**Background**

A builder of automation cells needs a floor-standing three-axis gantry robot. It will move workpieces and fixtures between trolleys, machines and test stands in customers' halls, where cranes are too slow and too coarse. Fifty a year are built to order. Trolleys pass through the cell from end to end.

**Goals**

- Carry 100 kg at the tool, accelerating at 2 m/s² horizontally and 1 m/s² vertically.
- Strokes of at least 2.9 m along, 1.5 m across and 0.8 m vertically. The ends may be run slowly, but moves of 2.5, 1.1 and 0.65 m clear of them must reach full speed.
- Full speed of at least 1.25 m/s horizontally and 0.6 m/s vertically.
- One out-and-back transfer every 20 s, two shifts a day.
- Return to a point within 0.2 mm from either side.
- Tool face reaches down to 1.1 m and up to 1.7 m above the floor.

**Constraints**

- Trolley passage 1.8 m wide and 1.6 m high, with nothing across the floor.
- Everything, moving parts included, stays within 3.2 m width, 5.2 m length and 4.3 m height.
- No single lift over 400 kg during installation.
- The load stays up if power fails. No overrun may carry an axis off its guides.
- Supply: 400 V three-phase, at most 5 kW of motors. A separate cabinet outside the fence holds drives and safety control.
- Tools mount with four M12 screws on a 200 mm square and two dowels, 10 and 8 mm, 200 mm apart on its centreline. They need 6 bar air, 24 V and signals.
- Concrete floor with M20 anchors.
- Dry indoor hall, 5 to 40 °C, up to 70% humidity, no chips or coolant.
- The maker is a medium-sized machine builder with machining, grinding, sheet-metal, welding, heat-treatment and finishing shops. Its suppliers offer castings, forgings, extrusions, mouldings and standard drive components.

The designer's answer:

**An overhead machine with open ends**

The trolley passage settles the frame: no tie may join the two sides at the floor, and an overhead tie across the front columns would stand in the ram's way. One across the rear columns would stiffen only that end. I use four columns, 2,430 mm apart across and 3,660 mm along, each pair carrying a runway. A bridge rolls on the runways, a carriage crosses the bridge, and a vertical ram runs through the carriage.

My mass estimates are 249 kg for the bridge with its saddles and drives, 123 kg for the carriage, 95 kg for the ram and 100 kg of payload. So 567 kg moves along, 318 kg across and 195 kg up.

A double bridge would put the ram between two beams and spare them twist. But a second 200 mm tube adds about 125 kg and raises the long axis's thrust from 1,134 to 1,384 N at 2 m/s². I keep one beam and hang the carriage on its front face, with the ram 295 mm ahead of the beam's centre.

That beam must resist twist, so it is a closed tube, 200 x 200 x 8 in S235. Its torsion constant is about 8 x 192³ = 5.7 x 10⁷ mm⁴. The payload's 290 N m at mid-span moves the tool about 0.05 mm. The whole carriage sags the beam 0.12 mm. A 120 x 8 tube would be five times softer and too narrow for rails 150 mm apart. The runways use the same tube and sag about 0.5 mm at mid-span with the carriage at their side. These errors repeat, so they cost accuracy over the cell rather than repeatability.

Without ties, the columns are cantilevers. With the carriage at one end of the bridge, that side accelerates 399 kg, which is about 400 N per column at 2.2 m height. The top sways 400 x 2,210³ / (3 x 210,000 x 3.78 x 10⁷) = 0.18 mm, plus what the feet give. It dies away after the stop; the settling time must be measured.

The ram is 120 x 120 x 10 tube. At full reach it stands 1,259 mm below its lower guide blocks, and the payload's 200 N bends it 0.07 mm. An 80 mm tube with the same wall would bend 0.27 mm.

**Moving it**

A 32 mm ball screw over 3.6 m whirls near 400 rpm. Even with a 40 mm lead that is 0.27 m/s, far short of 1.25. Racks have no such limit, so all axes get module 2 helical racks and 30-tooth pinions that travel 200 mm a turn.

One drive on one runway would leave 799 N to be pushed from 2.43 m away. The saddle's blocks are only 112 mm apart along the rail, so that moment becomes a sideways couple of 17 kN for the two saddles to share. Each runway therefore has its own drive. The controller couples them, and a fault in either must stop both.

The three horizontal drives are 1 kW motors of 3.2 N m with 7:1 planetary reducers. They give 1.43 m/s and 3.2 x 7 x 0.93 / 0.0318 = 654 N each, with three times that at peak. Before friction and motor inertia, crossing needs 636 N and the busier runway drive needs 799 N at the worst place, which is above its continuous rating but well inside its peak of 1,962 N. Four ramps of 0.71 s in a 20 s cycle average to 799 x √(2.84/20) = 301 N.

The lift needs 195 x (9.81 + 1) = 2,108 N. A 2 kW motor of 6.4 N m through 15:1 gives 2,805 N at 0.67 m/s. A counterweight would ease it, but another 95 kg on the carriage would raise the crossing thrust to 826 N. Instead the motor holds the ram, with a 12 N m spring brake for power loss. The full load asks 4.1 N m of that brake. Pinion, key and reducer remain a single load path, so the ram must be propped for service; the prop isn't in the model yet.

Size 25 profile rails carry everything: eight rails and sixteen long blocks. At the worst saddle, 2.7 kN hangs 207 mm ahead of the front blocks. The rear pair is pulled up with 4.0 kN and the front pair pressed with 7.9 kN, about 4 kN a block at rest against a rating of 32.7 kN.

**Making long tracks straight**

Structural tube is neither flat nor straight enough for rails. Flat bars are welded on as seats, the beam is stress-relieved, and 4.5 mm is then machined off so that all seats lie true to each other. Each seat keeps a shoulder against which the rail or rack is clamped. At fifty machines a year this suits ordinary welding and a large mill, without patterns or special extrusions.

The saddles and the carriage's plates are laser-cut from 20 mm plate and finished to 19 mm, thick enough for M8 threads in their edges. Drive plates and ram brackets are milled from 6061 aluminium. Trays and cable arms are bent sheet. Each reducer's plate has slots with 5 mm of movement each way, and a bar with two draw screws and a set screw adjusts the gear mesh.

**Stopping before the buffers**

At full speed the long axis carries 580 J, while the two buffers at either end take 80 J each. So long cams open limit switches 220 mm before the horizontal buffers and 90 mm before the vertical ones. Beyond them the controller allows 400 mm/s, or 250 on the lift. The busier runway buffer then takes about 32 J from the moving mass, and a lift buffer about 44 J including the weight during its squeeze. The motors' inertia comes on top and needs measuring. So does their push: at peak it adds 39 J on a runway buffer, but 168 J on a lift buffer, so the controller must limit the lift's torque there.

I estimate stopping distances of 196, 214 and 75 mm with the motors' inertia, the first with the runway drives sharing the load evenly. With the carriage at one end, the busier drive slows 399 kg and its motor's inertia, worth about 39 kg, at 1,962 / 438 = 4.5 m/s². From 1.43 m/s that takes 228 mm, plus 29 mm in a 20 ms delay, which is past the 220. From 1.25 m/s it is 199 mm in all, so the controller must hold the long axis to that speed whenever the ram is more than about 0.35 m from mid-span. The crossing's margin of 6 mm is thin too, and both must be tested first. If the limits fail, I allow 28 kN on a stop; its front screws then see about 10 kN each.

**Lines, assembly and service**

Three cable chains follow the axes. Their 80 mm radius is eight times the 10 mm power cable. Plug breaks ahead of the two horizontal chains let their cables be changed as finished leads. Air and tool signals run down inside the ram. A pump oils the racks through felt pinions, which suits two shifts; the guide blocks are still greased by hand.

The columns are levelled and the runways bolted on from below. Saddles go onto their blocks, and the bridge is lowered onto them. Only its left foot is dowelled. The right is tightened after a run over the whole travel, so it doesn't fight the runways. The left side plate is dowelled to the carriage's back plate, the ram is lowered in, and the right plate is laid against its blocks before it is screwed down. Drives, chains and cables follow. The bridge's screws are reached from above, so a saddle can be freed and rolled out.

**Against the brief**

- Payload and accelerations: met, using the horizontal drives' peak torque.
- Speeds: met, 1.43 and 0.67 m/s; the long axis is held to 1.25 m/s, with no margin, while the ram is over 0.35 m from mid-span.
- Transfer every 20 s: drive load met; cycle and settling time to be tested, and the life of guides and racks over two shifts to be worked out.
- Strokes: met, 3,225, 1,700 and 900 mm between buffers.
- Full-speed strokes: 2,785, 1,260 and 720 mm as drawn, but not shown until the stopping distances are tested. If the crossing's is too long, its cam can trip up to 80 mm sooner at each end.
- Return within 0.2 mm: to be tested. A mesh set to 0.03 to 0.10 mm and 3 arcmin in the reducer (0.03 mm) use up to 0.13 mm an axis, or 0.18 mm with both horizontal axes together. That leaves little for friction and give, so the mesh must be set nearer 0.03 mm.
- Tool face: met, 995 to 1,895 mm.
- Passage: met, 2,030 mm between base plates and 1,895 mm under the raised tool face, provided the supply to the far column runs under the floor or overhead.
- Space: met, 2.83 m wide, 4.67 m long and about 3.9 m high. The lift motor sweeps 0.6 m beyond the front feet, so the fence must allow for it.
- Heaviest lift: met, a runway at about 273 kg.
- Power loss: met by calculation; the brake is tested before the prop comes out.
- Overrun: open. Creeping contact is within the buffers' rating by calculation, on the lift only with limited torque. Even at 1.25 m/s a full-speed blow brings 312 J to one 80 J buffer; the stops need bigger buffers or shock absorbers, and then the test.
- Supply: met, 400 V and 5 kW of motors; the cabinet for drives and safety control has still to be designed.
- Tool and floor interfaces: met, with the M12 and dowel pattern, 6 bar air, a 24 V socket and 22 mm holes for M20 anchors, whose pull under a 28 kN blow must be calculated.
- Climate: to be tested. The rails have wipers but no covers, so this machine stays away from chips.

design.py (build123d, millimetres) builds the pieces and their assembly, and ends with product, the parts list, where each made piece names the folder of its shop programs. Its other words: bodies: what moves as one, the first standing still; joins: how the copies of a body hold; joints: a tree, each at 0 in the pose drawn; stops: copies that meet at the end of a range; loops: pins that close a linkage; couples: gears, screws, belts and cables; cables: drawn only; order: each copy with the way it comes from, and how far; show: about six seconds of the product at work; stands: false if it is held, hung or bolted down; mounted: what a wall, door or bench holds; carries: the load of its use; yearly: how many are made in a year; spec: the ratings, loads, sizes and flows of such a product; drives: what moves each axis; tools: tool points with their payload. Part 1 of 3:

FILE: design.py
"""Three-axis gantry robot: four columns, two runways, a bridge, a carriage and a ram, all driven by rack and pinion."""

import math
from collections import defaultdict
from types import SimpleNamespace as Sizes

from build123d import *


# ---- Stock and fasteners ----
PLATE = 19  # 20 mm plate, machined on both faces
SEAT_STOCK = 4.5  # is machined off each seat, pad and foot once its weldment is stress-relieved and straightened
SEAT, RAM_SEAT, SEAT_W = 12 - SEAT_STOCK, 10 - SEAT_STOCK, 28  # the flats under the rails and racks
LEDGE_W, LEDGE_H, LEDGE_RELIEF = 5, 3, (3, 0.5)  # the datum shoulder along each seat, and the width and depth of the relief at its root
TUBE, WALL, BEAM_R, COLUMN_R = 200, 8, 12, 20
END_CAP = 6
PITCH = {3: 0.5, 4: 0.7, 5: 0.8, 6: 1, 8: 1.25, 10: 1.5, 12: 1.75, 14: 1.5, 16: 1.5}  # M14 and M16 are fine threads
CLEAR = {3: 3.4, 4: 4.5, 5: 5.5, 6: 6.6, 8: 9, 10: 11, 12: 13.5}
HEAD = {3: 5.5, 4: 7, 5: 8.5, 6: 10, 8: 13, 10: 16, 12: 18}  # ISO 4762
KEY_AF = {3: 2.5, 4: 3, 5: 4, 6: 5, 8: 6, 10: 8, 12: 10}
COUNTERBORE = {3: (6.5, 3.5), 6: (11, 6.5), 8: (15, 8.5), 10: (18, 10.5), 12: (20, 12.5)}  # diameter, depth
DOWEL, DOWEL_L = 8, 24
DOWEL_DEPTH = DOWEL_L / 2 + 2
RACK_PIN, RACK_PIN_L, RACK_PIN_IN = 6, 30, 10
RELIEF = {6: (4.6, 2), 10: (7.7, 3)}  # diameter and width of a thread's relief
WASHER_T = 1.6
LEAD_IN = 0.5
EDGE_BREAK = 0.3  # the cut edges of plate and sheet are chamfered by so much, or tumbled, and drawn square

# ---- Frame ----
SPAN, BAY = 2430, 3660  # column centres across and along
BASE, BASE_T, ANCHOR_PITCH, ANCHOR_D = 400, 15, 350, 22  # for M20 floor anchors, which belong to the site, as do the levelling screws
LEVELLERS, LEVELLER = [(-60, -175), (60, 175)], 16
GUSSET_W, GUSSET_H, GUSSET_T, GUSSET_LAND = 75, 150, 15, 4
CAP_W, CAP_L, CAP_T, CAP_R, CAP_BORE = 280, 270, 25 - SEAT_STOCK, 8, 130
CAP_BOLTS = [(x, y) for x in (-122, 122) for y in (-110, 0, 110)]
CAP_DOWELS = [(-122, -55), (122, 55)]
RUNWAY_L, RUNWAY_TOP = 3940, 2210
CAP_TOP = RUNWAY_TOP - TUBE - CAP_T
COLUMN_L = CAP_TOP - CAP_T - BASE_T
CABLE_HOLE, LEAD_HOLE, LEAD_OFF = 50, 14, 14
HAND_HOLE, RUNWAY_HAND_HOLES, BRIDGE_HAND_HOLES = 90, (-1600, -260), (-900, 380)  # under the runways and behind the bridge, to draw the cables in
FEED_HOLES = (400, 470)  # heights of the power and the signal insert of the base connector
FEED_W, FEED_H, FEED_D, FEED_RECESS = 70, 170, 36, 3
FEED_Z = sum(FEED_HOLES) / 2
FEED_SCREWS = [(x, z) for x in (-24, 24) for z in (-75, 75)]

# ---- Size 25 profile rails with long blocks ----
RAIL_W, RAIL_H, RAIL_WAIST, RAIL_PITCH, RAIL_HOLE, RAIL_SINK = 23, 22, 16.6, 60, 7, 9
GUIDE_H, BLOCK_W, BLOCK_GAP, BLOCK_L, BLOCK_END, BLOCK_THREAD, BLOCK_PLAY = 40, 48, 5.5, 78.6, 13, 8, 0.05
BLOCK_HOLES = [(x, y) for x in (-25, 25) for y in (-17.5, 17.5)]
NIPPLE_Z = 31
RAIL_OFF = 75  # each rail from the middle of its beam
X_RAIL_L, Y_RAIL_L, Z_RAIL_L = 3720, 2520, 1480  # the X rails run on nearly to the stops, to carry the blocks even on a buffer crushed flat

# ---- Module 2 helical racks and pinions; teeth ----
MODULE, TEETH, FELT_TEETH, TURN = 2, 30, 18, 200  # TURN: travel in one turn of the pinion
TOOTH_PITCH = TURN / TEETH
HELIX = math.acos(MODULE * math.pi / TOOTH_PITCH)
PRESSURE = math.atan(math.tan(math.radians(20)) / math.cos(HELIX))  # in the plane of the wheel
PINION_R = TURN / math.tau
FELT_R = PINION_R * FELT_TEETH / TEETH
BACKLASH = 0.1
RACK, RACK_LINE, RACK_HOLE_Y, RACK_HOLE_PITCH, RACK_SINK = 24, 22, 9, 125, 6  # RACK_LINE: back to pitch line
RACK_BACK = -40  # from the middle of its beam
PINION_OFF = RACK_BACK + RACK_LINE + PINION_R
FELT_OFF = RACK_BACK + RACK_LINE + FELT_R
X_RACK_L, Y_RACK_L, Z_RACK_L = 3680, 2440, 1080
RACK_STARTS = {"X": -1870, "Y": -Y_RACK_L / 2}  # along each beam
PINION_W, PINION_HUB, PINION_RECESS = 24, 50, 12
END_WASHER_T = 6  # it spans the pinion's bore, clear of the shaft's end, and so clamps the pinion to the shoulder
FELT_W, FELT_PLAY, AXLE_D, AXLE_HEX, AXLE_THREAD, AXLE_GROOVE = 25, 0.5, 10, 14, 8.5, 8
AXLE_COLLAR, SHORT_AXLE_COLLAR = 13, 7  # each brings its felt into line with the drive's pinion
AXLE_CLIP, CLIP_GROOVE_W = FELT_W + FELT_PLAY, 1.05  # from the collar; DIN 6799
AXLE_JOURNAL = AXLE_CLIP + 3
AXLE_BORE, AXLE_CROSS, OIL_WAY = 2.8, 5, 2  # AXLE_CROSS: from the collar, so that the felt covers the hole all round
AXLE_BORE_END = AXLE_CROSS + OIL_WAY / 2

# ---- Servo motors and planetary reducers; their insides ----
MOTOR_FLANGE, MOTOR_SHAFT_L, MOTOR_END, REDUCER_FLANGE = 12, 45, 22, 16
MOTOR_BEARING = (25, 52, 15)
HUB_BEARING = (40, 68, 15)
COLLAR_D, COLLAR_W, COLLAR_DROP, COLLAR_SCREW = 62, 16, 18, 20  # the clamp on the motor's shaft, under the adapter's top
POWER_PLUG, ENCODER_PLUG = Sizes(d=32, cable=10), Sizes(d=24, cable=7)
# stages: (ratio, planet width) from the output back to the motor; grams: the reducer's parts, estimated from their sizes
LIGHT = Sizes(flange=90, pilot=80, pcd=100, screw=6, body=88, nose=38, ring=42, adapter=73, ring_bore=72, stages=[(7, 20)], bearing=(35, 62, 14),
              shaft=22, key=(6, 6, 3.5, 2.8), reach=77, frame=130, motor_pcd=145, motor_pilot=110, motor_screw=8, motor_shaft=22,
              motor_bore=108, rotor=60, motor_l=115, cap_d=92, cap_l=41, brake=0, power_at=82, torque=3.2,
              grams=Sizes(nose=480, ring=660, adapter=1250, shaft=780, sun=620, planets=[100]))
HEAVY = Sizes(flange=150, pilot=130, pcd=165, screw=10, body=140, nose=45, ring=105, adapter=65, ring_bore=108, stages=[(3, 32), (5, 22)], bearing=(45, 75, 16),
              shaft=32, key=(10, 8, 5, 3.3), reach=71, frame=155, motor_pcd=165, motor_pilot=130, motor_screw=10, motor_shaft=24,
              motor_bore=134, rotor=70, motor_l=245, cap_d=140, cap_l=55, brake=60, power_at=90, torque=6.4,
              grams=Sizes(nose=1840, ring=4960, adapter=2750, shaft=1670, sun=830, planets=[120, 210], carrier=1270))
PILOT_L, SHOULDER, KEY_L = 12, 18, 36
MOTOR_RPM, MOTOR_PEAK, EFFICIENCY = 3000, 3, 0.93

# ---- Drive plates: u runs along the rack, v away from it ----
DRIVE_T, SLOT_PLAY, PILOT_PLAY, OPENING = 20, 5, 0.1, 80
LIGHT_PLATE = Sizes(u=116, v=176, slots=[(u, v) for u in (-40, 0, 40) for v in (-74, 74)], bar=110, draw=(-20, 20), gap=6, draw_l=30, jack_l=25)
HEAVY_PLATE = Sizes(u=235, v=170, slots=[(u, v) for u in (-100, 100) for v in (-55, 0, 55)], bar=140, draw=(-30, 30), gap=10, draw_l=35, jack_l=30)
BAR_W, BAR_SCREW_IN = 20, 12
SEAL_W, SEAL_WALL, SEAL_GRIP = 7, 1.5, 0.3  # radial shaft seals; SEAL_GRIP: how far the shaft spreads the lip

# ---- Bridge ----
BRIDGE_L, BRIDGE_FACE = 2660, 1430
BRIDGE_Y = BRIDGE_FACE + TUBE / 2
SADDLE_W, SADDLE_FRONT, SADDLE_REAR = 220, 1370, 1868
SADDLE_BOTTOM = RUNWAY_TOP + SEAT + GUIDE_H
SADDLE_TOP = SADDLE_BOTTOM + PLATE
BRIDGE_Z = SADDLE_TOP + SEAT + TUBE / 2
X_BLOCKS = (1442, 1554)
X_DRIVE_Y, X_FELT_Y = 1805, 1685
# The bridge is screwed down from above, so that a saddle can be freed and rolled out from under it to reach the screws of its blocks.
FOOT_L, FOOT_FRONT, FOOT_REAR = 200, -85, 135  # pads under the bridge, with a flange behind it
TUBE_SCREWS, FLANGE_SCREWS = ([(x, y) for x in (-30, 30)] for y in (-65, 118))  # across and along the runway
FOOT_DOWELS = [(-75, 118), (75, 118)]
KEY_HOLE = 22  # plugged, in the bridge's top over each screw inside the tube

# ---- End stops ----
STOP_L, STOP_W, STOP_H, STOP_FOOT, STOP_T, STOP_RIB, STOP_AXIS = 50, 56, 70, 15, 15, 12, 50  # heights over the pad
STOP_TOE = 30  # the foot runs on under the buffer, where two screws hold down the side that a blow lifts
STOP_SCREWS, STOP_DOWEL = [(x, y) for x in (-16, 38) for y in (-18, 18)], (-16, 0)
BUFFER_D, BUFFER_L, BUFFER_STUD = 32, 40, 11
X_RANGE, Y_RANGE, Z_RANGE = (-3220, 5), (-785, 915), (-20, 880)  # from buffer to buffer
X_STOPS = (SADDLE_FRONT + X_RANGE[0] - BUFFER_L, SADDLE_REAR + X_RANGE[1] + BUFFER_L)  # faces of the uprights
Y_STOP = 1260

# ---- Carriage ----
RAM_X, RAM_Y, RAM, RAM_WALL, RAM_R = -100, 1235, 120, 10, 15
BOX_Z, BOX_H, BOX_DEPTH = 2378, 400, 228
BOX_TOP, BOX_BOTTOM = BOX_Z + BOX_H / 2, BOX_Z - BOX_H / 2
BOX_IN = RAM / 2 + RAM_SEAT + GUIDE_H  # from the ram's axis to each side plate
BACK_REAR = BRIDGE_FACE - SEAT - GUIDE_H
BACK_FACE = BACK_REAR - PLATE
FRONT_REAR = BACK_FACE - BOX_DEPTH
FRONT_FACE = FRONT_REAR - PLATE
BACK_LEFT, BACK_RIGHT, WING_RIGHT, WING_HALF = -281, 78, 260, 103
Y_BLOCKS, Y_DRIVE_X, Y_FELT_X = (-220, 65), 168, -150  # no side plate stands on the screws of a block
SPARE_HOLES, SPARE_D = [(x, 2203 + 70 * k) for x in (-257, 55) for k in range(6)], 11
REAR_SCREWS, REAR_DOWELS = (2195, 2230, 2520, 2560), (2260, 2495)  # a driver reaches the screws under and over the bridge
DOWEL_SLOT_W, DOWEL_FLOAT = DOWEL + 0.03, 1.5  # the upper dowel's slot in the back plate, and its room toward and away from the lower dowel
FRONT_SCREWS, FRONT_DOWEL = [BOX_Z + 115 * k for k in (-1.5, -0.5, 0.5, 1.5)], 2378
Z_BLOCKS = (BOX_Z - 124, BOX_Z + 124)
Z_DRIVE_X, Z_DRIVE_Z, Z_FELT_Z, GALLERY_Y = -120, 2462, 2542, 7
SIDE_WAYS, SIDE_WAY_D = {-1: (1320, 2425), 1: (1313, 2290)}, 40  # cable holes in the side plates
MOTOR_WAY_D = 60  # the right one passes a motor's angle plug beside the other three cables
CABLE_SLOT = Sizes(x=-72, z=2535, l=112, w=36)  # passes the motors' plugs
ENTRY = Sizes(l=147, w=58, t=17, screws=[(x, z) for x in (-65, 65) for z in (-16, 16)])  # the split frame over that slot
STRIKER_L = BACK_LEFT + Y_RANGE[0] + Y_STOP - BUFFER_L  # leaves the left buffer all its squeeze before the back plate is at the saddle
SHORT_STRIKER_L = Y_STOP - BUFFER_L - Y_RANGE[1] - WING_RIGHT
STRIKER_HEX, STRIKER_STUD = BUFFER_D, 15
LUG_L, LUG_W, LUG_H, LUG_Y, Z_BUFFER_IN = 42, 36, 40, 1191, 26
LUG_SCREWS = [(y, z) for y in (-9, 9) for z in (-12, 12)]  # round a dowel

# ---- Ram ----
TOOL_FACE, TOOL_PLATE, TOOL_PITCH = 1015, 250, 200
TOOL_DOWELS = {-TOOL_PITCH / 2: 10, TOOL_PITCH / 2: 8}  # of two sizes, so that a tool fits one way round only
RAM_BOTTOM, RAM_TOP = TOOL_FACE + PLATE, 2695
TOP_PLATE_L, TOP_PLATE_W = 250, 150
BRACKET_W, BRACKET_H, BRACKET_T = 110, 80, 30
BRACKET_SCREWS, BRACKET_STUDS = [(x, z) for x in (-25, 25) for z in (18, 62)], (-42, 42)
Z_RAIL_Z, Z_RACK_START = 1865, 1530  # the rack runs on downward, to stay in mesh on a squeezed buffer
DOG_L, DOG_W, DOG_T, DOG_SCREWS, DOG_OFF = 64, 26, 40, (-19, 19), 40
STOP_DOG_Z, RAM_SPARE_HOLES, RAM_SPARE_OFF = 1290, (1170, 1215, 1380), 32
LUG_SEATS = {-1: STOP_DOG_Z + DOG_L / 2 + Z_RANGE[1] + BUFFER_L, 1: RAM_TOP - BRACKET_H + Z_RANGE[0] - BUFFER_L}
TOOL_SOCKET_X, TOOL_AIR_X = -22, 22

# ---- Switches ----
SENSOR_L, SENSOR_W, SENSOR_H, SENSOR_SCREWS, SENSOR_GAP = 32, 20, 8, [(-6, -5.5), (-6, 5.5)], 2
SENSOR_EYE = 8  # from a switch's middle to where it senses
X_SENSORS, X_SENSOR_DROP = (1655, -355), 24  # home, where each X drive is referenced and the bridge parks, and a middle station
Y_SENSORS, Y_SENSOR_BACK, LAST_TRIP = (-1013, 20, 998, 1026), 34, 15  # the outer two cut the drive LAST_TRIP before a buffer; the inner two are references
FLAG_W, FLAG_L, FLAG_T, FLAG_SCREWS = 20, 100, 2, (-5, 5)
X_FLAG_Y = X_SENSORS[0] - SENSOR_EYE
Y_FLAG_X, Y_FLAG_W, Y_FLAG_SCREW = Y_SENSORS[0] - Y_RANGE[0] - LAST_TRIP, 47, 8

# Each axis has two limit switches. A long cam opens one TRIP before its buffer, which is more than a quick stop takes from full speed with the full load,
# and holds it open to the end of the buffer's squeeze. Past it the safety controller lets the axis go on toward that end only at 400 mm/s (the lift at 250),
# which the buffers take, and quick-stops anything faster.
TRIP, Z_TRIP = 220, 90
CAM_L, Z_CAM_L = TRIP + BUFFER_L, Z_TRIP + BUFFER_L
X_CAM = Sizes(y=1690, stem=56, bar=24, t=3, screws=(-20, 20))  # on the left saddle's inner edge
Y_CAM = Sizes(x=-100, leg=28, screws=(-80, 80), screw_drop=18)  # under the bridge
Z_CAM = Sizes(w=16, t=10, screws=(-45, 45))  # on the ram, behind its left rail
X_LIMITS = (X_CAM.y - CAM_L / 2 + X_RANGE[0] + TRIP, X_CAM.y + CAM_L / 2 + X_RANGE[1] - TRIP)  # where they sense
Y_LIMITS = (Y_CAM.x - CAM_L / 2 + Y_RANGE[0] + TRIP, Y_CAM.x + CAM_L / 2 + Y_RANGE[1] - TRIP)
Z_SENSORS = (2215, 2520)
Z_CAMS = (Z_SENSORS[0] - SENSOR_EYE - Z_CAM_L / 2 - Z_RANGE[1] + Z_TRIP, Z_SENSORS[1] + SENSOR_EYE + Z_CAM_L / 2 - Z_RANGE[0] - Z_TRIP)
SPACER_T = BOX_IN - RAM / 2 - Z_CAM.t - SENSOR_GAP - SENSOR_H

# ---- Cable chains, what lies in them, their trays and arms ----
POWER_D, SIGNAL_D, AIR_D, LEAD_D, OIL_D, EARTH_D = POWER_PLUG.cable, ENCODER_PLUG.cable, 8, 4, 4, 5
X_POWERS = dict.fromkeys(("left power", "Z power", "Y power", "right power"), POWER_D)
X_OTHERS = {**dict.fromkeys(("trunk", "left encoder", "Z encoder", "Y encoder", "tool", "right encoder"), SIGNAL_D), "air": AIR_D, "earth": EARTH_D}
Y_LINES = {"Z oil": OIL_D, "Y oil": OIL_D, "upper switch": LEAD_D, "lower switch": LEAD_D, "earth": EARTH_D, "air": AIR_D, "tool": SIGNAL_D,
           "Y encoder": SIGNAL_D, "Z encoder": SIGNAL_D, "Y power": POWER_D, "Z power": POWER_D}
Z_LINES = {"tool": SIGNAL_D, "air": AIR_D}
CHAIN_H, CHAIN_R, CHAIN_PITCH, CHAIN_CHEEK, CHAIN_BAR, CHAIN_EYE, CHAIN_HEEL = 50, 80, 66.5, 8, 6, 22, 8
CHAIN_BEND, CHAIN_PLAY = 2 * math.degrees(math.asin(CHAIN_PITCH / 2 / CHAIN_R)), 0.5  # degrees from stop to stop of a link
CHAIN_END, CHAIN_PIN, CHAIN_SCREWS, CHAIN_SCREW_AT, CHAIN_LUG = 55, 14, (-18, 18), 18, 45
CHAIN_LAYER = 14
SHEET, ARM_T = 2, 3
# fixed, moving: where the two ends lie along the axis; closes: the pin at which the links from both ends meet
Z_CHAIN = Sizes(layers=[Z_LINES], w=70, links=24, closes=5, fixed=2490, moving=RAM_TOP + PLATE, standing=True)
X_CHAIN = Sizes(layers=[X_POWERS, X_OTHERS], w=82, links=29, closes=7, fixed=150, moving=1768, level=2040, standing=False)  # on the right runway's outer face, which is otherwise bare
Y_CHAIN = Sizes(layers=[Y_LINES], w=104, links=18, closes=5, fixed=-30, moving=50, level=2275, standing=False)  # along -x
X_TRAY, Y_TRAY = Sizes(l=990, w=X_CHAIN.w + 18, lead=210), Sizes(l=1030, w=Y_CHAIN.w + 18, lead=30)  # lead: from its end to the chain
TRAY_BACK, TRAY_LIP, TRAY_SCREW_Z, CHAIN_OFF = 85, 50, 70, 12
COUPLING = Sizes(at=-120, l=140, w=84, h=80, screw=-35)  # the plug break in each tray, ahead of its chain
CHANNEL = Sizes(web=-308, deep=70, w=100, bottom=2463, top=2865, foot=112, tab=32, screws=(2480, 2525), screw_y=68)
X_ARM = Sizes(l=70, screws=(-20, 20))
Y_ARM = Sizes(left=-175, right=Y_SENSORS[-1] - Y_RANGE[1] + LAST_TRIP, leg_right=60, top=2575, screws=[(-160, 2520), (-160, 2560), (40, 2535)], key_hole=16)
X_WAYS = (-330, -190)  # where the power and the signal cables leave the right runway
X_WAY_Z = 2062
BRIDGE_WAYS, BRIDGE_WAY_Z = (-1135, 1000), 2400
EARTH = Sizes(column=560, runway=(-120, 2130), bridge=(1080, 2430), carriage=(-100, 2410), lug=24, t=1)  # an M6 earth screw on each part that carries 400 V
PUMP = Sizes(x=560, z=2366, l=150, h=56, d=80, screws=(-85, 85))
JUNCTION = Sizes(x=830, z=2366, l=150, h=56, d=30, screws=(-85, 85))

# ---- Frames: on a beam, x runs along the rack, y the way its teeth point and z out of the face ----
X, Y, Z = Vector(1, 0, 0), Vector(0, 1, 0), Vector(0, 0, 1)
LOW, HIGH, CORNER = (Align.CENTER, Align.CENTER, Align.MIN), (Align.CENTER, Align.CENTER, Align.MAX), Align.MIN


def at(origin, up=Z, along=None):
    """A place whose z points up and whose x points along."""
    return Plane(origin, x_dir=along or (Y if abs(up.X) > 0.5 else X), z_dir=up).location


def square(pitch):
    return [(x * pitch / 2, y * pitch / 2) for x in (-1, 1) for y in (-1, 1)]


def bolt_circle(pcd):
    return square(pcd / math.sqrt(2))


def rail_holes(length):
    count = int((length - 16) // RAIL_PITCH) + 1
    return [(k - (count - 1) / 2) * RAIL_PITCH for k in range(count)]


def rack_holes(length):
    count = int((length - 40) // RACK_HOLE_PITCH) + 1
    return [length / 2 + (k - (count - 1) / 2) * RACK_HOLE_PITCH for k in range(count)]


def rack_pins(length):
    """Two to a metre, between the screws."""
    return [x + RACK_HOLE_PITCH / 2 for x in rack_holes(length)[1:-1:4]]


def tray_holes(tray):
    return [tray.l * (k + 0.5) / 4 for k in range(4)]


def bar_screws(plate):
    return [(u * (plate.bar / 2 - BAR_SCREW_IN), -plate.v / 2 - plate.gap - BAR_W / 2) for u in (-1, 1)]


def lanes(chain):
    """Each line's place in a chain's section: across it, with a millimetre between neighbours, and toward the inside of the bend."""
    places = {}
    for layer, sizes in enumerate(chain.layers):
        width, height = sum(sizes.values()) + len(sizes) - 1, CHAIN_LAYER * (layer - (len(chain.layers) - 1) / 2)
        places |= {name: Sizes(d=d, across=sum(list(sizes.values())[:k]) + k + d / 2 - width / 2, inward=height) for k, (name, d) in enumerate(sizes.items())}
    return places


def reducer_length(drive):
    return drive.nose + drive.ring + drive.adapter


def ratio(drive):
    return math.prod(r for r, _ in drive.stages)


# ---- Holes, cut at the current locations into the material under them; threads are plain ----
def drilled(d, depth):
    Cylinder(d / 2, depth, align=HIGH, mode=Mode.SUBTRACT)


def blind_tapped(d, depth):
    drilled(d, depth)
    drilled(d - PITCH[d], depth + 3 * PITCH[d])


def counterbored(d, through):
    drilled(CLEAR[d], through)
    drilled(*COUNTERBORE[d])


def ring(bore, outside, z0, z1, mode=Mode.ADD):
    """A ring about z; a disc if it has no bore."""
    with BuildSketch(Plane.XY.offset(z0)) as section:
        Circle(outside / 2)
        if bore:
            Circle(bore / 2, mode=Mode.SUBTRACT)
    extrude(section.sketch, z1 - z0, mode=mode)


def tube_section(size, radius, plane, wall=WALL):
    with BuildSketch(plane) as section:
        RectangleRounded(size, size, radius)
        RectangleRounded(size - 2 * wall, size - 2 * wall, radius - wall, mode=Mode.SUBTRACT)
    return section.sketch


def folded(profile, t):
    """The section of a bent sheet in the plane YZ, from its middle line; the inner radius is one thickness."""
    points = [Vector(p) for p in profile]
    normals = [Z.cross(b - a).normalized() for a, b in zip(points, points[1:])]
    shifts = [normals[0], *(a + b for a, b in zip(normals, normals[1:])), normals[-1]]
    with BuildSketch(Plane.YZ) as section:
        with BuildLine():
            Polyline(*[p + s * t / 2 for p, s in zip(points, shifts)], *[p - s * t / 2 for p, s in zip(points, shifts)][::-1], close=True)
        make_face()
        for k in range(1, len(points) - 1):
            inward = shifts[k] * normals[k - 1].cross(normals[k]).Z
            fillet(section.vertices().sort_by_distance(points[k] + inward * t / 2)[0], t)
            fillet(section.vertices().sort_by_distance(points[k] - inward * t / 2)[0], 2 * t)
    return section.sketch


# ======== Columns ========
def make_base_plate():
    with BuildPart() as plate:
        with BuildSketch():
            RectangleRounded(BASE, BASE, 3)
        extrude(amount=BASE_T)
        with Locations((0, 0, BASE_T)):
            with Locations(*square(ANCHOR_PITCH), (0, 0)):  # the middle hole drains the column
                drilled(ANCHOR_D, BASE_T)
            with Locations(*LEVELLERS):
                drilled(LEVELLER, BASE_T)
    return plate.part


def make_column_tube(feed=False):
    with BuildPart() as tube:
        extrude(tube_section(TUBE, COLUMN_R, Plane.XY), COLUMN_L)
        if feed:  # the base connector sits on the rear face
            with Locations(*[at((0, TUBE / 2, z - BASE_T), Y) for z in FEED_HOLES]):
                drilled(CABLE_HOLE, WALL)
            with Locations(*[at((x, TUBE / 2, FEED_Z + z - BASE_T), Y) for x, z in FEED_SCREWS]):
                drilled(5, WALL)
            with Locations(at((0, TUBE / 2, EARTH.column - BASE_T), Y)):
                drilled(6, WALL)
    return tube.part


def make_feed_column_tube():
    return make_column_tube(feed=True)


def make_gusset(w=GUSSET_W, h=GUSSET_H, t=GUSSET_T):
    with BuildPart() as gusset:
        with BuildSketch():
            Polygon((0, 0), (w, 0), (w, GUSSET_LAND), (GUSSET_LAND, h), (0, h), align=None)
        extrude(amount=t)
    return gusset.part


def make_column_cap(pad=False):
    with BuildPart() as cap:
        with BuildSketch():
            RectangleRounded(CAP_W, CAP_L, CAP_R)
            Circle(CAP_BORE / 2, mode=Mode.SUBTRACT)  # cable way
        extrude(amount=CAP_T)
        with Locations(at((0, 0, 0), -Z)), Locations(*CAP_BOLTS):
            if pad:
                drilled(12, CAP_T)
            else:
                counterbored(12, CAP_T)
        with Locations((0, 0, CAP_T)), Locations(*CAP_DOWELS):
            drilled(DOWEL, CAP_T)
    return cap.part


def make_runway_pad():
    return make_column_cap(pad=True)


# ======== Beams: the origin is the middle of the face that carries the rails ========
def beam_side(x, depth, side):
    return at((x, side * TUBE / 2, -depth), Y * side)


def beam_back(x, y):
    return at((x, y, -TUBE), -Z)


def sensor_holes(places):
    with Locations(*places), Locations(*SENSOR_SCREWS):
        drilled(3, WALL)


def sensor_lead_holes(places):
    with Locations(*places), Locations((-SENSOR_L / 2 - LEAD_OFF, 0)):
        drilled(LEAD_HOLE, WALL)


def stop_holes(depth):
    with Locations(*STOP_SCREWS):
        drilled(10, depth)
    with Locations(STOP_DOWEL):
        drilled(DOWEL, depth)


def rack_start(axis):
    return Pos(RACK_STARTS[axis], RACK_BACK, 0)


def track_holes(axis, rail, rack, stops):
    """Tap and reamer run on through the seats and pads into the wall."""
    with Locations(*[(x, y) for x in rail_holes(rail) for y in (-RAIL_OFF, RAIL_OFF)]):
        drilled(6, WALL)
    with Locations(rack_start(axis)):
        rack_seat_holes(rack, WALL)
    with Locations(*stops):
        stop_holes(WALL)


def rack_seat_holes(length, depth):
    with Locations(*[(x, RACK_HOLE_Y) for x in rack_holes(length)]):
        drilled(6, depth)
    with Locations(*[(x, RACK_HOLE_Y) for x in rack_pins(length)]):
        drilled(RACK_PIN, depth)


X_STOP_PLACES = [Pos(-X_STOPS[0], 0, 0), Pos(-X_STOPS[1], 0, 0) * Rot(0, 0, 180)]
Y_STOP_PLACES = [Pos(Y_STOP, 0, 0), Pos(-Y_STOP, 0, 0) * Rot(0, 0, 180)]
X_SENSOR_PLACES = [at((-y, -TUBE / 2, -X_SENSOR_DROP), -Y, X) for y in X_SENSORS]
X_LIMIT_PLACES = [at((SENSOR_EYE - y, TUBE / 2, -X_SENSOR_DROP), Y, -X) for y in X_LIMITS]  # on the left runway's inner face
Y_SENSOR_PLACES = [at((-x, side * TUBE / 2, -Y_SENSOR_BACK), Y * side, Z) for side, row in ((-1, Y_SENSORS), (1, Y_LIMITS)) for x in row]
X_TRAY_STARTS = [X_CHAIN.fixed - X_TRAY.lead + k * X_TRAY.l for k in (0, 1)]
Y_TRAY_STARTS = [Y_CHAIN.fixed - Y_TRAY.lead - k * Y_TRAY.l for k in (0, 1)]
X_TRAY_FLOOR, Y_TRAY_FLOOR = (chain.level - CHAIN_H / 2 - SHEET for chain in (X_CHAIN, Y_CHAIN))
RISER_OFF = 30  # the two cable holes over a column
RISERS = [beam_back(BAY / 2, y) for y in (-RISER_OFF, RISER_OFF)]
RUNWAY_EARTH = beam_side(-EARTH.runway[0], RUNWAY_TOP - EARTH.runway[1], 1)
BRIDGE_EARTH = beam_back(-EARTH.bridge[0], BRIDGE_Z - EARTH.bridge[1])
BRIDGE_HANDS = [beam_back(-x, BRIDGE_Z - BRIDGE_WAY_Z) for x in BRIDGE_HAND_HOLES]


def runway_hands(right):
    return [beam_back(-y, 0) for y in RUNWAY_HAND_HOLES[:1 + right]]


def over_feet(wall):
    """On the bridge's top (-1) or bottom (1), in line with the screws inside the tube."""
    return [beam_side(side * SPAN / 2 + x, TUBE / 2 + y, wall) for side in (-1, 1) for x, y in TUBE_SCREWS]


def make_runway_tube(right):
    with BuildPart() as tube:
        extrude(tube_section(TUBE, BEAM_R, Plane.YZ.shift_origin((0, 0, -TUBE / 2))), RUNWAY_L / 2 - END_CAP, both=True)
        track_holes("X", X_RAIL_L, X_RACK_L, X_STOP_PLACES)
        sensors = X_SENSOR_PLACES + ([] if right else X_LIMIT_PLACES)
        sensor_holes(sensors)
        sensor_lead_holes(sensors)
        with Locations(*RISERS):  # down into the front column
            drilled(CABLE_HOLE, WALL)
        with Locations(*runway_hands(right)):
            drilled(HAND_HOLE, WALL)
        if right:  # the X chain's tray and its feed
            with Locations(*[beam_side(-y, RUNWAY_TOP - X_WAY_Z, 1) for y in X_WAYS]):
                drilled(CABLE_HOLE, WALL)
            with Locations(*[beam_side(-start - s, RUNWAY_TOP - X_TRAY_FLOOR - TRAY_SCREW_Z, 1) for start in X_TRAY_STARTS for s in tray_holes(X_TRAY)], RUNWAY_EARTH):
                drilled(6, WALL)
    return tube.part


def make_left_runway_tube():
    return make_runway_tube(right=False)


def make_right_runway_tube():
    return make_runway_tube(right=True)


def make_bridge_tube():
    with BuildPart() as tube:
        extrude(tube_section(TUBE, BEAM_R, Plane.YZ.shift_origin((0, 0, -TUBE / 2))), BRIDGE_L / 2 - END_CAP, both=True)
        track_holes("Y", Y_RAIL_L, Y_RACK_L, Y_STOP_PLACES)
        sensor_holes(Y_SENSOR_PLACES)
        sensor_lead_holes(Y_SENSOR_PLACES)
        with Locations(*over_feet(1)):
            drilled(CLEAR[12], WALL)
        with Locations(*over_feet(-1)):
            drilled(KEY_HOLE, WALL)
        with Locations(*BRIDGE_HANDS):
            drilled(HAND_HOLE, WALL)
        with Locations(*[beam_back(-x, BRIDGE_Z - BRIDGE_WAY_Z) for x in BRIDGE_WAYS]):  # all on the rear face
            drilled(CABLE_HOLE, WALL)
        with Locations(*[beam_back(start + s, BRIDGE_Z - Y_TRAY_FLOOR - TRAY_SCREW_Z) for start in Y_TRAY_STARTS for s in tray_holes(Y_TRAY)],
                       *[beam_back(-unit.x - s, BRIDGE_Z - unit.z) for unit in (PUMP, JUNCTION) for s in unit.screws], BRIDGE_EARTH):
            drilled(6, WALL)
    return tube.part


def make_end_cap():
    with BuildPart() as cap:
        with BuildSketch():
            RectangleRounded(TUBE, TUBE, BEAM_R)
        extrude(amount=END_CAP)
    return cap.part


def seat_bar(length, height):
    """From x = 0; the rail or rack lies against the face y = 0 of its shoulder."""
    with BuildSketch(Plane.YZ) as section:
        with Locations((-LEDGE_W, 0)):
            Rectangle(SEAT_W, height, align=CORNER)
            Rectangle(LEDGE_W, height + LEDGE_H, align=CORNER)
        with Locations((0, height)):
            Rectangle(*LEDGE_RELIEF, align=(Align.MIN, Align.MAX), mode=Mode.SUBTRACT)
    extrude(section.sketch, length)


def make_rail_seat(length, height):
    with BuildPart() as seat:
        seat_bar(length, height)
        with Locations(*[(length / 2 + x, RAIL_W / 2, height) for x in rail_holes(length)]):
            drilled(6, height)
    return seat.part


def make_rack_seat(length, height):
    with BuildPart() as seat:
        seat_bar(length, height)
        with Locations((0, 0, height)):
            rack_seat_holes(length, height)
    return seat.part


def make_x_rail_seat():
    return make_rail_seat(X_RAIL_L, SEAT)


def make_y_rail_seat():
    return make_rail_seat(Y_RAIL_L, SEAT)


def make_z_rail_seat():
    return make_rail_seat(Z_RAIL_L, RAM_SEAT)


def make_x_rack_seat():
    return make_rack_seat(X_RACK_L, SEAT)


def make_y_rack_seat():
    return make_rack_seat(Y_RACK_L, SEAT)


def make_z_rack_seat():
    return make_rack_seat(Z_RACK_L, RAM_SEAT)


def make_bridge_foot():
    with BuildPart() as foot:
        with BuildSketch():
            with Locations((0, (FOOT_FRONT + FOOT_REAR) / 2)):
                RectangleRounded(FOOT_L, FOOT_REAR - FOOT_FRONT, 5)
        extrude(amount=SEAT)
        with Locations((0, 0, SEAT)):
            with Locations(*TUBE_SCREWS, *FLANGE_SCREWS):
                drilled(CLEAR[12], SEAT)
            with Locations(*FOOT_DOWELS):
                drilled(DOWEL, SEAT)
    return foot.part


# ======== End stops: a welded foot, upright and rib, screwed and dowelled to a pad on the beam; the buffer points to -x ========
def stop_plate(thickness):
    with BuildSketch() as outline:
        with Locations(((STOP_L - STOP_TOE) / 2, 0)):
            RectangleRounded(STOP_L + STOP_TOE, STOP_W, 2)
    extrude(outline.sketch, thickness)


def make_stop_pad():
    """Doubles the wall under the stop's screws."""
    with BuildPart() as pad:
        stop_plate(SEAT)
        with Locations((0, 0, SEAT)):
            stop_holes(SEAT)
    return pad.part


def make_stop_foot():
    with BuildPart() as foot:
        stop_plate(STOP_FOOT)
        with Locations((0, 0, STOP_FOOT)):
            with Locations(*STOP_SCREWS):
                drilled(CLEAR[10], STOP_FOOT)
            with Locations(STOP_DOWEL):
                drilled(DOWEL, STOP_FOOT)
    return foot.part


def make_stop_upright():
    with BuildPart() as upright:
        with BuildSketch() as outline:
            Rectangle(STOP_W - 4, STOP_H - STOP_FOOT, align=(Align.CENTER, Align.MIN))
            fillet(outline.vertices().group_by(Axis.Y)[-1], 8)
        extrude(amount=STOP_T)
        with Locations((0, STOP_AXIS - STOP_FOOT, STOP_T)):
            drilled(8, STOP_T)
    return upright.part


def make_stop_rib():
    return make_gusset(STOP_L - STOP_T, STOP_H - STOP_FOOT - 5, STOP_RIB)


# ======== Saddle: origin under the middle of the bridge, axes as on the runway ========
SADDLE_BLOCKS = [(BRIDGE_Y - y, side * RAIL_OFF) for y in X_BLOCKS for side in (-1, 1)]
SADDLE_DRIVE = (BRIDGE_Y - X_DRIVE_Y, PINION_OFF)
SADDLE_FELT = (BRIDGE_Y - X_FELT_Y, FELT_OFF)
X_ARM_Y = X_CHAIN.moving + CHAIN_SCREW_AT


def drive_holes(plate):
    """The opening for the pinion, and the threads for a drive plate and its draw bar."""
    drilled(OPENING, PLATE)
    with Locations(*plate.slots):
        drilled(8, PLATE)
    with Locations(*bar_screws(plate)):
        drilled(6, PLATE)


def make_saddle():
    with BuildPart() as saddle:
        with BuildSketch():
            with Locations((BRIDGE_Y - (SADDLE_FRONT + SADDLE_REAR) / 2, 0)):
                RectangleRounded(SADDLE_REAR - SADDLE_FRONT, SADDLE_W, 2)
        extrude(amount=PLATE)
        with Locations((0, 0, PLATE)):
            with Locations(*SADDLE_BLOCKS), Locations(*BLOCK_HOLES):
                counterbored(6, PLATE)
            with Locations(SADDLE_DRIVE):
                drive_holes(LIGHT_PLATE)
            with Locations(SADDLE_FELT):
                drilled(6, PLATE)
            with Locations(*[(-y, x) for x, y in FOOT_DOWELS]):
                drilled(DOWEL, PLATE)
            with Locations(*[(-y, x) for x, y in TUBE_SCREWS + FLANGE_SCREWS]):
                drilled(12, PLATE)
        with Locations(*[at((BRIDGE_Y - y + s, side * SADDLE_W / 2, PLATE / 2), Y * side) for side, y, screws in ((-1, X_FLAG_Y, FLAG_SCREWS), (1, X_CAM.y, X_CAM.screws)) for s in screws]):
            blind_tapped(4, 10)
        with Locations(*[at((BRIDGE_Y - X_ARM_Y + s, SADDLE_W / 2, PLATE / 2), Y) for s in X_ARM.screws]):
            blind_tapped(6, 11)
    return saddle.part


def make_x_flag():
    with BuildPart() as flag:
        with BuildSketch():
            with Locations((0, PLATE / 2 - FLAG_L / 2)):
                RectangleRounded(FLAG_W, FLAG_L, 2)
            with Locations(*[(s, 0) for s in FLAG_SCREWS]):
                Circle(CLEAR[4] / 2, mode=Mode.SUBTRACT)
        extrude(amount=FLAG_T)
    return flag.part


def make_x_cam():
    """Hangs from the saddle's edge; its bar passes the two limit switches."""
    drop = SADDLE_BOTTOM + PLATE / 2 - RUNWAY_TOP + X_SENSOR_DROP
    with BuildPart() as cam:
        with BuildSketch() as outline:
            with Locations((0, PLATE / 2)):
                Rectangle(X_CAM.stem, drop + PLATE / 2, align=(Align.CENTER, Align.MAX))
            with Locations((0, -drop)):
                Rectangle(CAM_L, X_CAM.bar)
            fillet(outline.vertices(), 3)
            with Locations(*[(s, 0) for s in X_CAM.screws]):
                Circle(CLEAR[4] / 2, mode=Mode.SUBTRACT)
        extrude(amount=X_CAM.t)
    return cam.part


# ======== Drive plates: origin on the pinion's axis, on the underside ========
def make_drive_plate(plate, drive):
    with BuildPart() as part:
        Box(plate.u, plate.v, DRIVE_T, align=LOW)
        with Locations((0, 0, DRIVE_T)):
            drilled(drive.pilot + PILOT_PLAY, DRIVE_T)  # takes the reducer's pilot; the mesh is set by the slots
        chamfer(part.edges().filter_by(GeomType.CIRCLE).sort_by(Axis.Z)[-1], LEAD_IN)
        with BuildSketch():
            with Locations(*plate.slots):
                SlotCenterToCenter(2 * SLOT_PLAY, CLEAR[8], rotation=90)
        extrude(amount=DRIVE_T, mode=Mode.SUBTRACT)
        with Locations(*[at((u, v, 0), -Z) for u, v in bolt_circle(drive.pcd)]):
            counterbored(drive.screw, DRIVE_T)
        with Locations(*[at((u, -plate.v / 2, DRIVE_T / 2), -Y) for u in plate.draw]):
            blind_tapped(6, 16)
    return part.part


def make_light_drive_plate():
    return make_drive_plate(LIGHT_PLATE, LIGHT)


def make_heavy_drive_plate():
    return make_drive_plate(HEAVY_PLATE, HEAVY)


def make_draw_bar(plate):
    """Two screws draw the drive plate toward the rack, against the set screw between them, which so sets the backlash."""
    with BuildPart() as bar:
        Box(plate.bar, BAR_W, DRIVE_T, align=LOW)
        with Locations(*[(u, 0, DRIVE_T) for u, _ in bar_screws(plate)]):
            counterbored(6, DRIVE_T)
        with Locations(*[at((u, -BAR_W / 2, DRIVE_T / 2), -Y) for u in plate.draw]):
            counterbored(6, BAR_W)
        with Locations(at((0, -BAR_W / 2, DRIVE_T / 2), -Y)):
            drilled(6, BAR_W)
    return bar.part


def make_light_draw_bar():
    return make_draw_bar(LIGHT_PLATE)


def make_heavy_draw_bar():
    return make_draw_bar(HEAVY_PLATE)


def make_end_washer(drive):
    with BuildPart() as washer:
        ring(CLEAR[8], drive.shaft + 8, 0, END_WASHER_T)
    return washer.part


def make_light_end_washer():
    return make_end_washer(LIGHT)


def make_heavy_end_washer():
    return make_end_washer(HEAVY)


def make_oiler_axle(collar=AXLE_COLLAR):
    """Oil comes down its bore and out through the cross hole into the felt pinion."""
    with BuildPart() as axle:
        with BuildSketch():
            RegularPolygon(AXLE_HEX / 2, 6, major_radius=False)
        extrude(amount=collar)
        ring(0, 6, -AXLE_THREAD, 0)
        ring(0, AXLE_D, collar, collar + AXLE_JOURNAL)
        chamfer([*axle.edges().group_by(Axis.Z)[0], *axle.edges().group_by(Axis.Z)[-1]], LEAD_IN)
        ring(RELIEF[6][0], AXLE_D, -RELIEF[6][1], 0, Mode.SUBTRACT)
        ring(AXLE_GROOVE, AXLE_D + 1, collar + AXLE_CLIP, collar + AXLE_CLIP + CLIP_GROOVE_W, Mode.SUBTRACT)
        ring(0, AXLE_BORE, -AXLE_THREAD, collar + AXLE_BORE_END, Mode.SUBTRACT)
        with Locations(at((0, AXLE_D / 2, collar + AXLE_CROSS), Y)):
            drilled(OIL_WAY, AXLE_D / 2)
    return axle.part


def make_short_oiler_axle():
    return make_oiler_axle(SHORT_AXLE_COLLAR)


# ======== Carriage: the back and front plates lie with x to the right and y up, about the ram's axis and the box's middle ========
def on_box(x, z):
    return x - RAM_X, z - BOX_Z


def box_drive(x, z, turn):
    return Pos(*on_box(x, z), PLATE) * Rot(0, 0, turn)


SIDE_MID = BOX_IN + PLATE / 2
DOWEL_HOLE, DOWEL_SLOT = ((-SIDE_MID, z - BOX_Z) for z in REAR_DOWELS)
Y_DRIVE_Z, Y_FELT_Z = BRIDGE_Z - PINION_OFF, BRIDGE_Z - FELT_OFF
Z_RACK_LINE = Z_DRIVE_X + PINION_R
Z_FELT_X = Z_RACK_LINE - FELT_R
Y_FLAG_Z = BRIDGE_Z + TUBE / 2 + SENSOR_H + SENSOR_GAP
Y_FLAG_SCREWS = (Y_FLAG_Z + 22, Y_FLAG_Z + 40)
Y_CAM_Z = BRIDGE_Z - TUBE / 2 - SENSOR_H - SENSOR_GAP
ENTRY_SCREWS = [(CABLE_SLOT.x + x, CABLE_SLOT.z + z) for x, z in ENTRY.screws]


def make_back_plate():
    low, high = BRIDGE_Z - WING_HALF, BRIDGE_Z + WING_HALF
    with BuildPart() as plate:
        with BuildSketch() as outline:
            Polygon(*[on_box(*p) for p in ((BACK_LEFT, BOX_BOTTOM), (BACK_RIGHT, BOX_BOTTOM), (BACK_RIGHT, low), (WING_RIGHT, low),
                                           (WING_RIGHT, high), (BACK_RIGHT, high), (BACK_RIGHT, BOX_TOP), (BACK_LEFT, BOX_TOP))], align=None)
            fillet(outline.vertices(), 4)
            with Locations(on_box(CABLE_SLOT.x, CABLE_SLOT.z)):
                SlotOverall(CABLE_SLOT.l, CABLE_SLOT.w, mode=Mode.SUBTRACT)
        extrude(amount=PLATE)
        with Locations((0, 0, PLATE)):
            with Locations(*[on_box(x, BRIDGE_Z + side * RAIL_OFF) for x in Y_BLOCKS for side in (-1, 1)]), Locations(*BLOCK_HOLES):
                counterbored(6, PLATE)
            with Locations(*[on_box(*p) for p in SPARE_HOLES]):
                drilled(SPARE_D, PLATE)
            with Locations(DOWEL_HOLE):
                drilled(DOWEL, DOWEL_DEPTH)
            with Locations(on_box(Y_FELT_X, Y_FELT_Z), on_box(*EARTH.carriage), *[on_box(*p) for p in Y_ARM.screws]):
                drilled(6, PLATE)
        with BuildSketch(Plane.XY.offset(PLATE)), Locations(DOWEL_SLOT):  # the round hole places the left side plate, and the slot's flanks keep it upright
            SlotCenterToCenter(2 * DOWEL_FLOAT, DOWEL_SLOT_W, rotation=90)
        extrude(amount=-DOWEL_DEPTH, mode=Mode.SUBTRACT)
        with Locations(*[at((*on_box(Y_FLAG_X + Y_FLAG_SCREW, z), 0), -Z) for z in Y_FLAG_SCREWS],
                       *[at((*on_box(Y_CAM.x + s, Y_CAM_Z - Y_CAM.screw_drop), 0), -Z) for s in Y_CAM.screws]):
            blind_tapped(4, 10)
        with Locations(*[at((*on_box(*p), 0), -Z) for p in ENTRY_SCREWS]):
            blind_tapped(5, 12)
        with Locations(box_drive(Y_DRIVE_X, Y_DRIVE_Z, 180)):
            drive_holes(LIGHT_PLATE)
        with Locations(*[at((side * SIDE_MID, z - BOX_Z, 0), -Z) for side in (-1, 1) for z in REAR_SCREWS]):
            counterbored(8, PLATE)
        with Locations(*[at((*on_box(x, BRIDGE_Z), PLATE / 2), way) for x, way in ((BACK_LEFT, -X), (WING_RIGHT, X))]):
            blind_tapped(10, STRIKER_STUD + 3)
    return plate.part


def make_front_plate():
    with BuildPart() as plate:
        Box(2 * (BOX_IN + PLATE), BOX_H, PLATE, align=LOW)
        with Locations(*[(side * SIDE_MID, z - BOX_Z, PLATE) for side in (-1, 1) for z in FRONT_SCREWS]):
            counterbored(8, PLATE)
        with Locations(at((-SIDE_MID, FRONT_DOWEL - BOX_Z, 0), -Z)):
            drilled(DOWEL, 11)
        with Locations(box_drive(Z_DRIVE_X, Z_DRIVE_Z, 90)):
            drive_holes(HEAVY_PLATE)
        with Locations(at((*on_box(Z_FELT_X, Z_FELT_Z), 0), -Z)):  # the Z oiler and its gallery
            drilled(6, AXLE_THREAD + 1.5)
            drilled(5, 15)
        with Locations(at((*on_box(Z_FELT_X, BOX_TOP), PLATE - GALLERY_Y), Y)):
            drilled(6, 8)
            drilled(5, BOX_TOP - Z_FELT_Z)
    return plate.part


def on_side(y, z):
    return y - RAM_Y, z - BOX_Z


def side_outer(side, y, z):
    """A place on a side plate's outer face; the plate lies with x to the rear and y up, and its z points right."""
    return at((*on_side(y, z), PLATE * (side > 0)), Z * side)


def lug_middle(side):
    return LUG_SEATS[side] - side * LUG_H / 2

def make_side_plate(side):
    with BuildPart() as plate:
        with Locations((*on_side(FRONT_REAR, BOX_BOTTOM), 0)):
            Box(BOX_DEPTH, BOX_H, PLATE, align=CORNER)
        with Locations(*[side_outer(side, RAM_Y + y, z + s) for z in Z_BLOCKS for s, y in BLOCK_HOLES]):
            counterbored(6, PLATE)
        with Locations(*[side_outer(side, LUG_Y + y, lug_middle(side) + z) for y, z in LUG_SCREWS]):
            counterbored(8, PLATE)
        with Locations(side_outer(side, LUG_Y, lug_middle(side))):
            drilled(DOWEL, PLATE)
        with Locations(side_outer(side, *SIDE_WAYS[side])):
            drilled(SIDE_WAY_D if side < 0 else MOTOR_WAY_D, PLATE)
        for y, way, screws, dowels in ((BACK_FACE, X, REAR_SCREWS, REAR_DOWELS), (FRONT_REAR, -X, FRONT_SCREWS, [FRONT_DOWEL])):
            with Locations(*[at((*on_side(y, z), PLATE / 2), way) for z in screws]):
                blind_tapped(8, 17)
            if side < 0:
                with Locations(*[at((*on_side(y, z), PLATE / 2), way) for z in dowels]):
                    drilled(DOWEL, DOWEL_DEPTH)
        if side < 0:
            with Locations(*[side_outer(side, RAM_Y + s * CHANNEL.screw_y, z) for s in (-1, 1) for z in CHANNEL.screws]):
                drilled(6, PLATE)
            with Locations(*[(*on_side(RAM_Y + DOG_OFF + y, z + s * way), PLATE) for z, way in zip(Z_SENSORS, (-1, 1)) for s, y in SENSOR_SCREWS]):
                blind_tapped(3, 8)
    return plate.part


def make_left_side_plate():
    return make_side_plate(-1)


def make_right_side_plate():
    return make_side_plate(1)


def make_buffer_lug():
    """Its face x = 0 lies on a side plate, and the buffer stands on z = 0."""
    with BuildPart() as lug:
        with Locations((LUG_L / 2, 0, 0)):
            Box(LUG_L, LUG_W, LUG_H, align=HIGH)
        with Locations((Z_BUFFER_IN, 0, 0)):
            blind_tapped(8, BUFFER_STUD + 2)
        with Locations(*[at((0, y, z - LUG_H / 2), -X) for y, z in LUG_SCREWS]):
            blind_tapped(8, 17)
        with Locations(at((0, 0, -LUG_H / 2), -X)):
            drilled(DOWEL, DOWEL_DEPTH)
    return lug.part


def make_sensor_spacer():
    """Brings a Z switch out to its cam."""
    with BuildPart() as spacer:
        Box(SENSOR_L, SENSOR_W, SPACER_T, align=LOW)
        with Locations((0, 0, SPACER_T)), Locations(*SENSOR_SCREWS):
            drilled(CLEAR[3], SPACER_T)
    return spacer.part


def make_striker(length=STRIKER_L):
    """Its end covers the whole face of the buffer."""
    with BuildPart() as striker:
        with BuildSketch():
            RegularPolygon(STRIKER_HEX / 2, 6, major_radius=False)
        extrude(amount=length)
        ring(0, 10, -STRIKER_STUD, 0)
        chamfer(striker.edges().group_by(Axis.Z)[0], 1)
        ring(RELIEF[10][0], STRIKER_HEX, -RELIEF[10][1], 0, Mode.SUBTRACT)
    return striker.part


def make_short_striker():
    return make_striker(SHORT_STRIKER_L)


# ======== Ram: origin on its axis, at the tube's lower end ========
def ram_face(way, across, z):
    """A place on a face of the ram, with x across the face and y up."""
    return at(way * RAM / 2 + Z.cross(way) * across + Z * (z - RAM_BOTTOM), way, Z.cross(way))


BRACKET_PLACES = [ram_face(way, 0, RAM_BOTTOM) for way in (-Y, X, Y, -X)] + [ram_face(way, 0, RAM_TOP) * Rot(0, 0, 180) for way in (X, -X)]
DOG_PLACE, Z_CAM_PLACES = ram_face(-X, DOG_OFF, STOP_DOG_Z), [ram_face(-X, -DOG_OFF, z) for z in Z_CAMS]
Z_RACK_PLACE = ram_face(-Y, Z_RACK_LINE + RACK_LINE - RAM_X, Z_RACK_START) * Rot(0, 0, 90)
Z_RAIL_PLACES = [ram_face(X * side, 0, Z_RAIL_Z) * Rot(0, 0, 90 * side) for side in (-1, 1)]
STUD_OFF = RAM / 2 + BRACKET_T / 2
Z_CHAIN_X = CHANNEL.web + SHEET + CHAIN_H / 2


def make_ram_tube():
    with BuildPart() as tube:
        extrude(tube_section(RAM, RAM_R, Plane.XY, RAM_WALL), RAM_TOP - RAM_BOTTOM)
        with Locations(*[place * Pos(s, 0) for place in Z_RAIL_PLACES for s in rail_holes(Z_RAIL_L)], *[place * Pos(0, s) for place in Z_CAM_PLACES for s in Z_CAM.screws]):
            drilled(6, RAM_WALL)
        with Locations(Z_RACK_PLACE):
            rack_seat_holes(Z_RACK_L, RAM_WALL)
        with Locations(*[DOG_PLACE * Pos(0, s) for s in DOG_SCREWS]):
            drilled(10, RAM_WALL)
        with Locations(DOG_PLACE):
            drilled(DOWEL, RAM_WALL)
        with Locations(*[place * Pos(p) for place in BRACKET_PLACES for p in BRACKET_SCREWS], *[ram_face(-X, RAM_SPARE_OFF, z) for z in RAM_SPARE_HOLES]):
            drilled(8, RAM_WALL)
    return tube.part


def make_ram_bracket():
    """Its back lies on the ram, and its edge y = 0 on the tool plate or the top plate."""
    with BuildPart() as bracket:
        Box(BRACKET_W, BRACKET_H, BRACKET_T, align=(Align.CENTER, Align.MIN, Align.MIN))
        with Locations((0, 0, BRACKET_T)), Locations(*BRACKET_SCREWS):
            counterbored(8, BRACKET_T)
        with Locations(*[at((x, 0, BRACKET_T / 2), -Y) for x in BRACKET_STUDS]):
            blind_tapped(8, 18)
    return bracket.part


def make_dog():
    with BuildPart() as dog:
        Box(DOG_W, DOG_L, DOG_T, align=LOW)
        with Locations(*[(0, s, DOG_T) for s in DOG_SCREWS]):
            counterbored(10, DOG_T)
        with Locations(at((0, 0, 0), -Z)):  # the dowel takes the blow
            drilled(DOWEL, DOWEL_L - RAM_WALL + 2)
    return dog.part


def make_z_cam():
    with BuildPart() as cam:
        Box(Z_CAM.w, Z_CAM_L, Z_CAM.t, align=LOW)
        with Locations(*[(0, s, Z_CAM.t) for s in Z_CAM.screws]):
            counterbored(6, Z_CAM.t)
    return cam.part


TOP_SCREWS = [(side * STUD_OFF, s) for side in (-1, 1) for s in BRACKET_STUDS]
TOOL_SCREWS = TOP_SCREWS + [(y, x) for x, y in TOP_SCREWS]
TOP_WAY_X = Z_CHAIN_X + 2 * CHAIN_R - RAM_X


def make_tool_plate():
    with BuildPart() as plate:
        with BuildSketch():
            RectangleRounded(TOOL_PLATE, TOOL_PLATE, 3)
        extrude(amount=PLATE)
        with Locations(at((0, 0, 0), -Z)):
            with Locations(*TOOL_SCREWS):
                counterbored(8, PLATE)
            with Locations(*square(TOOL_PITCH)):  # the tool's face: 4 x M12 and two H7 dowel holes
                drilled(12, PLATE)
            for x, d in TOOL_DOWELS.items():
                with Locations((x, 0)):
                    drilled(d, 12)
            with Locations((TOOL_SOCKET_X, 0)):
                drilled(16, PLATE)
            with Locations((TOOL_AIR_X, 0)):
                drilled(14, PLATE)
    return plate.part


def make_top_plate():
    with BuildPart() as plate:
        with BuildSketch():
            RectangleRounded(TOP_PLATE_L, TOP_PLATE_W, 3)
        extrude(amount=PLATE)
        with Locations((0, 0, PLATE)):
            with Locations(*TOP_SCREWS):
                counterbored(8, PLATE)
            with Locations((TOP_WAY_X, 0)):
                drilled(SIDE_WAY_D, PLATE)
            with Locations((TOP_WAY_X, -CHAIN_LUG), (TOP_WAY_X, CHAIN_LUG)):
                blind_tapped(5, 10)
    return plate.part


# ======== Bent sheet: each has its length along x and its profile in y and z ========
def tray_profile(tray):
    return [(-SHEET / 2, TRAY_BACK), (-SHEET / 2, SHEET / 2), (SHEET / 2 - tray.w, SHEET / 2), (SHEET / 2 - tray.w, TRAY_LIP)]


def make_tray(tray, chain):
    """Its back wall lies on the beam at y = 0."""
    with BuildPart() as part:
        extrude(folded(tray_profile(tray), SHEET), tray.l, dir=X)
        with Locations(*[at((x, 0, TRAY_SCREW_Z), Y) for x in tray_holes(tray)]):
            drilled(CLEAR[6], SHEET)
        with Locations(*[((tray.lead + x) % tray.l, s - CHAIN_OFF - chain.w / 2, SHEET) for x in (CHAIN_SCREW_AT, COUPLING.at + COUPLING.screw) for s in CHAIN_SCREWS]):
            drilled(CLEAR[5], SHEET)
    return part.part


def make_x_tray():
    return make_tray(X_TRAY, X_CHAIN)


def make_y_tray():
    return make_tray(Y_TRAY, Y_CHAIN)


X_CHAIN_MID = TUBE / 2 + CHAIN_OFF + X_CHAIN.w / 2 - SADDLE_W / 2  # from the saddle's edge
X_CHAIN_TOP = X_CHAIN.level + 2 * CHAIN_R + CHAIN_H / 2
X_ARM_PROFILE = [(-ARM_T / 2, SADDLE_TOP - X_CHAIN_TOP), (-ARM_T / 2, ARM_T / 2), (-X_CHAIN_MID - 40, ARM_T / 2)]


def make_x_chain_arm():
    """From the saddle's edge at y = 0 to the top of the chain's moving end at z = 0."""
    with BuildPart() as arm:
        extrude(folded(X_ARM_PROFILE, ARM_T), X_ARM.l / 2, both=True)
        with Locations(*[at((s, 0, SADDLE_TOP - PLATE / 2 - X_CHAIN_TOP), Y) for s in X_ARM.screws]):
            drilled(CLEAR[6], ARM_T)
        with Locations(*[(0, s - X_CHAIN_MID, ARM_T) for s in CHAIN_SCREWS]):
            drilled(CLEAR[5], ARM_T)
    return arm.part


Y_CHAIN_Y = BRIDGE_FACE + TUBE + CHAIN_OFF + Y_CHAIN.w / 2
Y_CHAIN_TOP = Y_CHAIN.level + 2 * CHAIN_R + CHAIN_H / 2
Y_ARM_DROP = BRIDGE_FACE + TUBE + 12 - BACK_REAR
Y_ARM_PROFILE = [(ARM_T / 2, Y_ARM.top - Y_FLAG_Z), (ARM_T / 2, ARM_T / 2), (Y_ARM_DROP, ARM_T / 2),
                 (Y_ARM_DROP, Y_CHAIN_TOP - Y_FLAG_Z + ARM_T / 2), (Y_CHAIN_Y + 32 - BACK_REAR, Y_CHAIN_TOP - Y_FLAG_Z + ARM_T / 2)]
Y_ARM_NOTCH = (-Y_CHAIN.moving, Y_ARM_DROP - 20)  # the cables rise to the right of and behind this corner
Y_ARM_FOOT_HOLES = [(-Y_CHAIN.moving - CHAIN_SCREW_AT, Y_CHAIN_Y + s - BACK_REAR, Y_CHAIN_TOP - Y_FLAG_Z + ARM_T) for s in CHAIN_SCREWS]


def make_y_chain_arm():
    """From the back plate at y = 0 over the bridge to the chain; it trips the middle and right switches on the bridge's top."""
    with BuildPart() as arm:
        with Locations((Y_ARM.left, 0, 0)):
            add(extrude(folded(Y_ARM_PROFILE, ARM_T), Y_ARM.right - Y_ARM.left, dir=X, mode=Mode.PRIVATE))
        with Locations((*Y_ARM_NOTCH, -TUBE / 2)):
            Box(TUBE, TUBE, TUBE, align=CORNER, mode=Mode.SUBTRACT)
        with Locations((Y_ARM.leg_right, 0, 0)):
            Box(TUBE, 2 * ARM_T, TUBE, align=CORNER, mode=Mode.SUBTRACT)
        with BuildSketch(Plane.XZ.shift_origin((0, 0, -Y_FLAG_Z))):
            with Locations((CABLE_SLOT.x, CABLE_SLOT.z)):
                SlotOverall(CABLE_SLOT.l, CABLE_SLOT.w)
            for d, points in ((CLEAR[6], Y_ARM.screws), (CLEAR[5], ENTRY_SCREWS), (Y_ARM.key_hole, [(RAM_X + SIDE_MID, z) for z in REAR_SCREWS[2:]])):
                with Locations(*points):
                    Circle(d / 2)
        extrude(amount=-ARM_T, mode=Mode.SUBTRACT)
        with Locations(*Y_ARM_FOOT_HOLES):
            drilled(CLEAR[5], ARM_T)
    return arm.part


Y_FLAG_PROFILE = [(FLAG_T / 2, 48), (FLAG_T / 2, FLAG_T / 2), (BRIDGE_FACE + Y_SENSOR_BACK - BACK_REAR, FLAG_T / 2)]
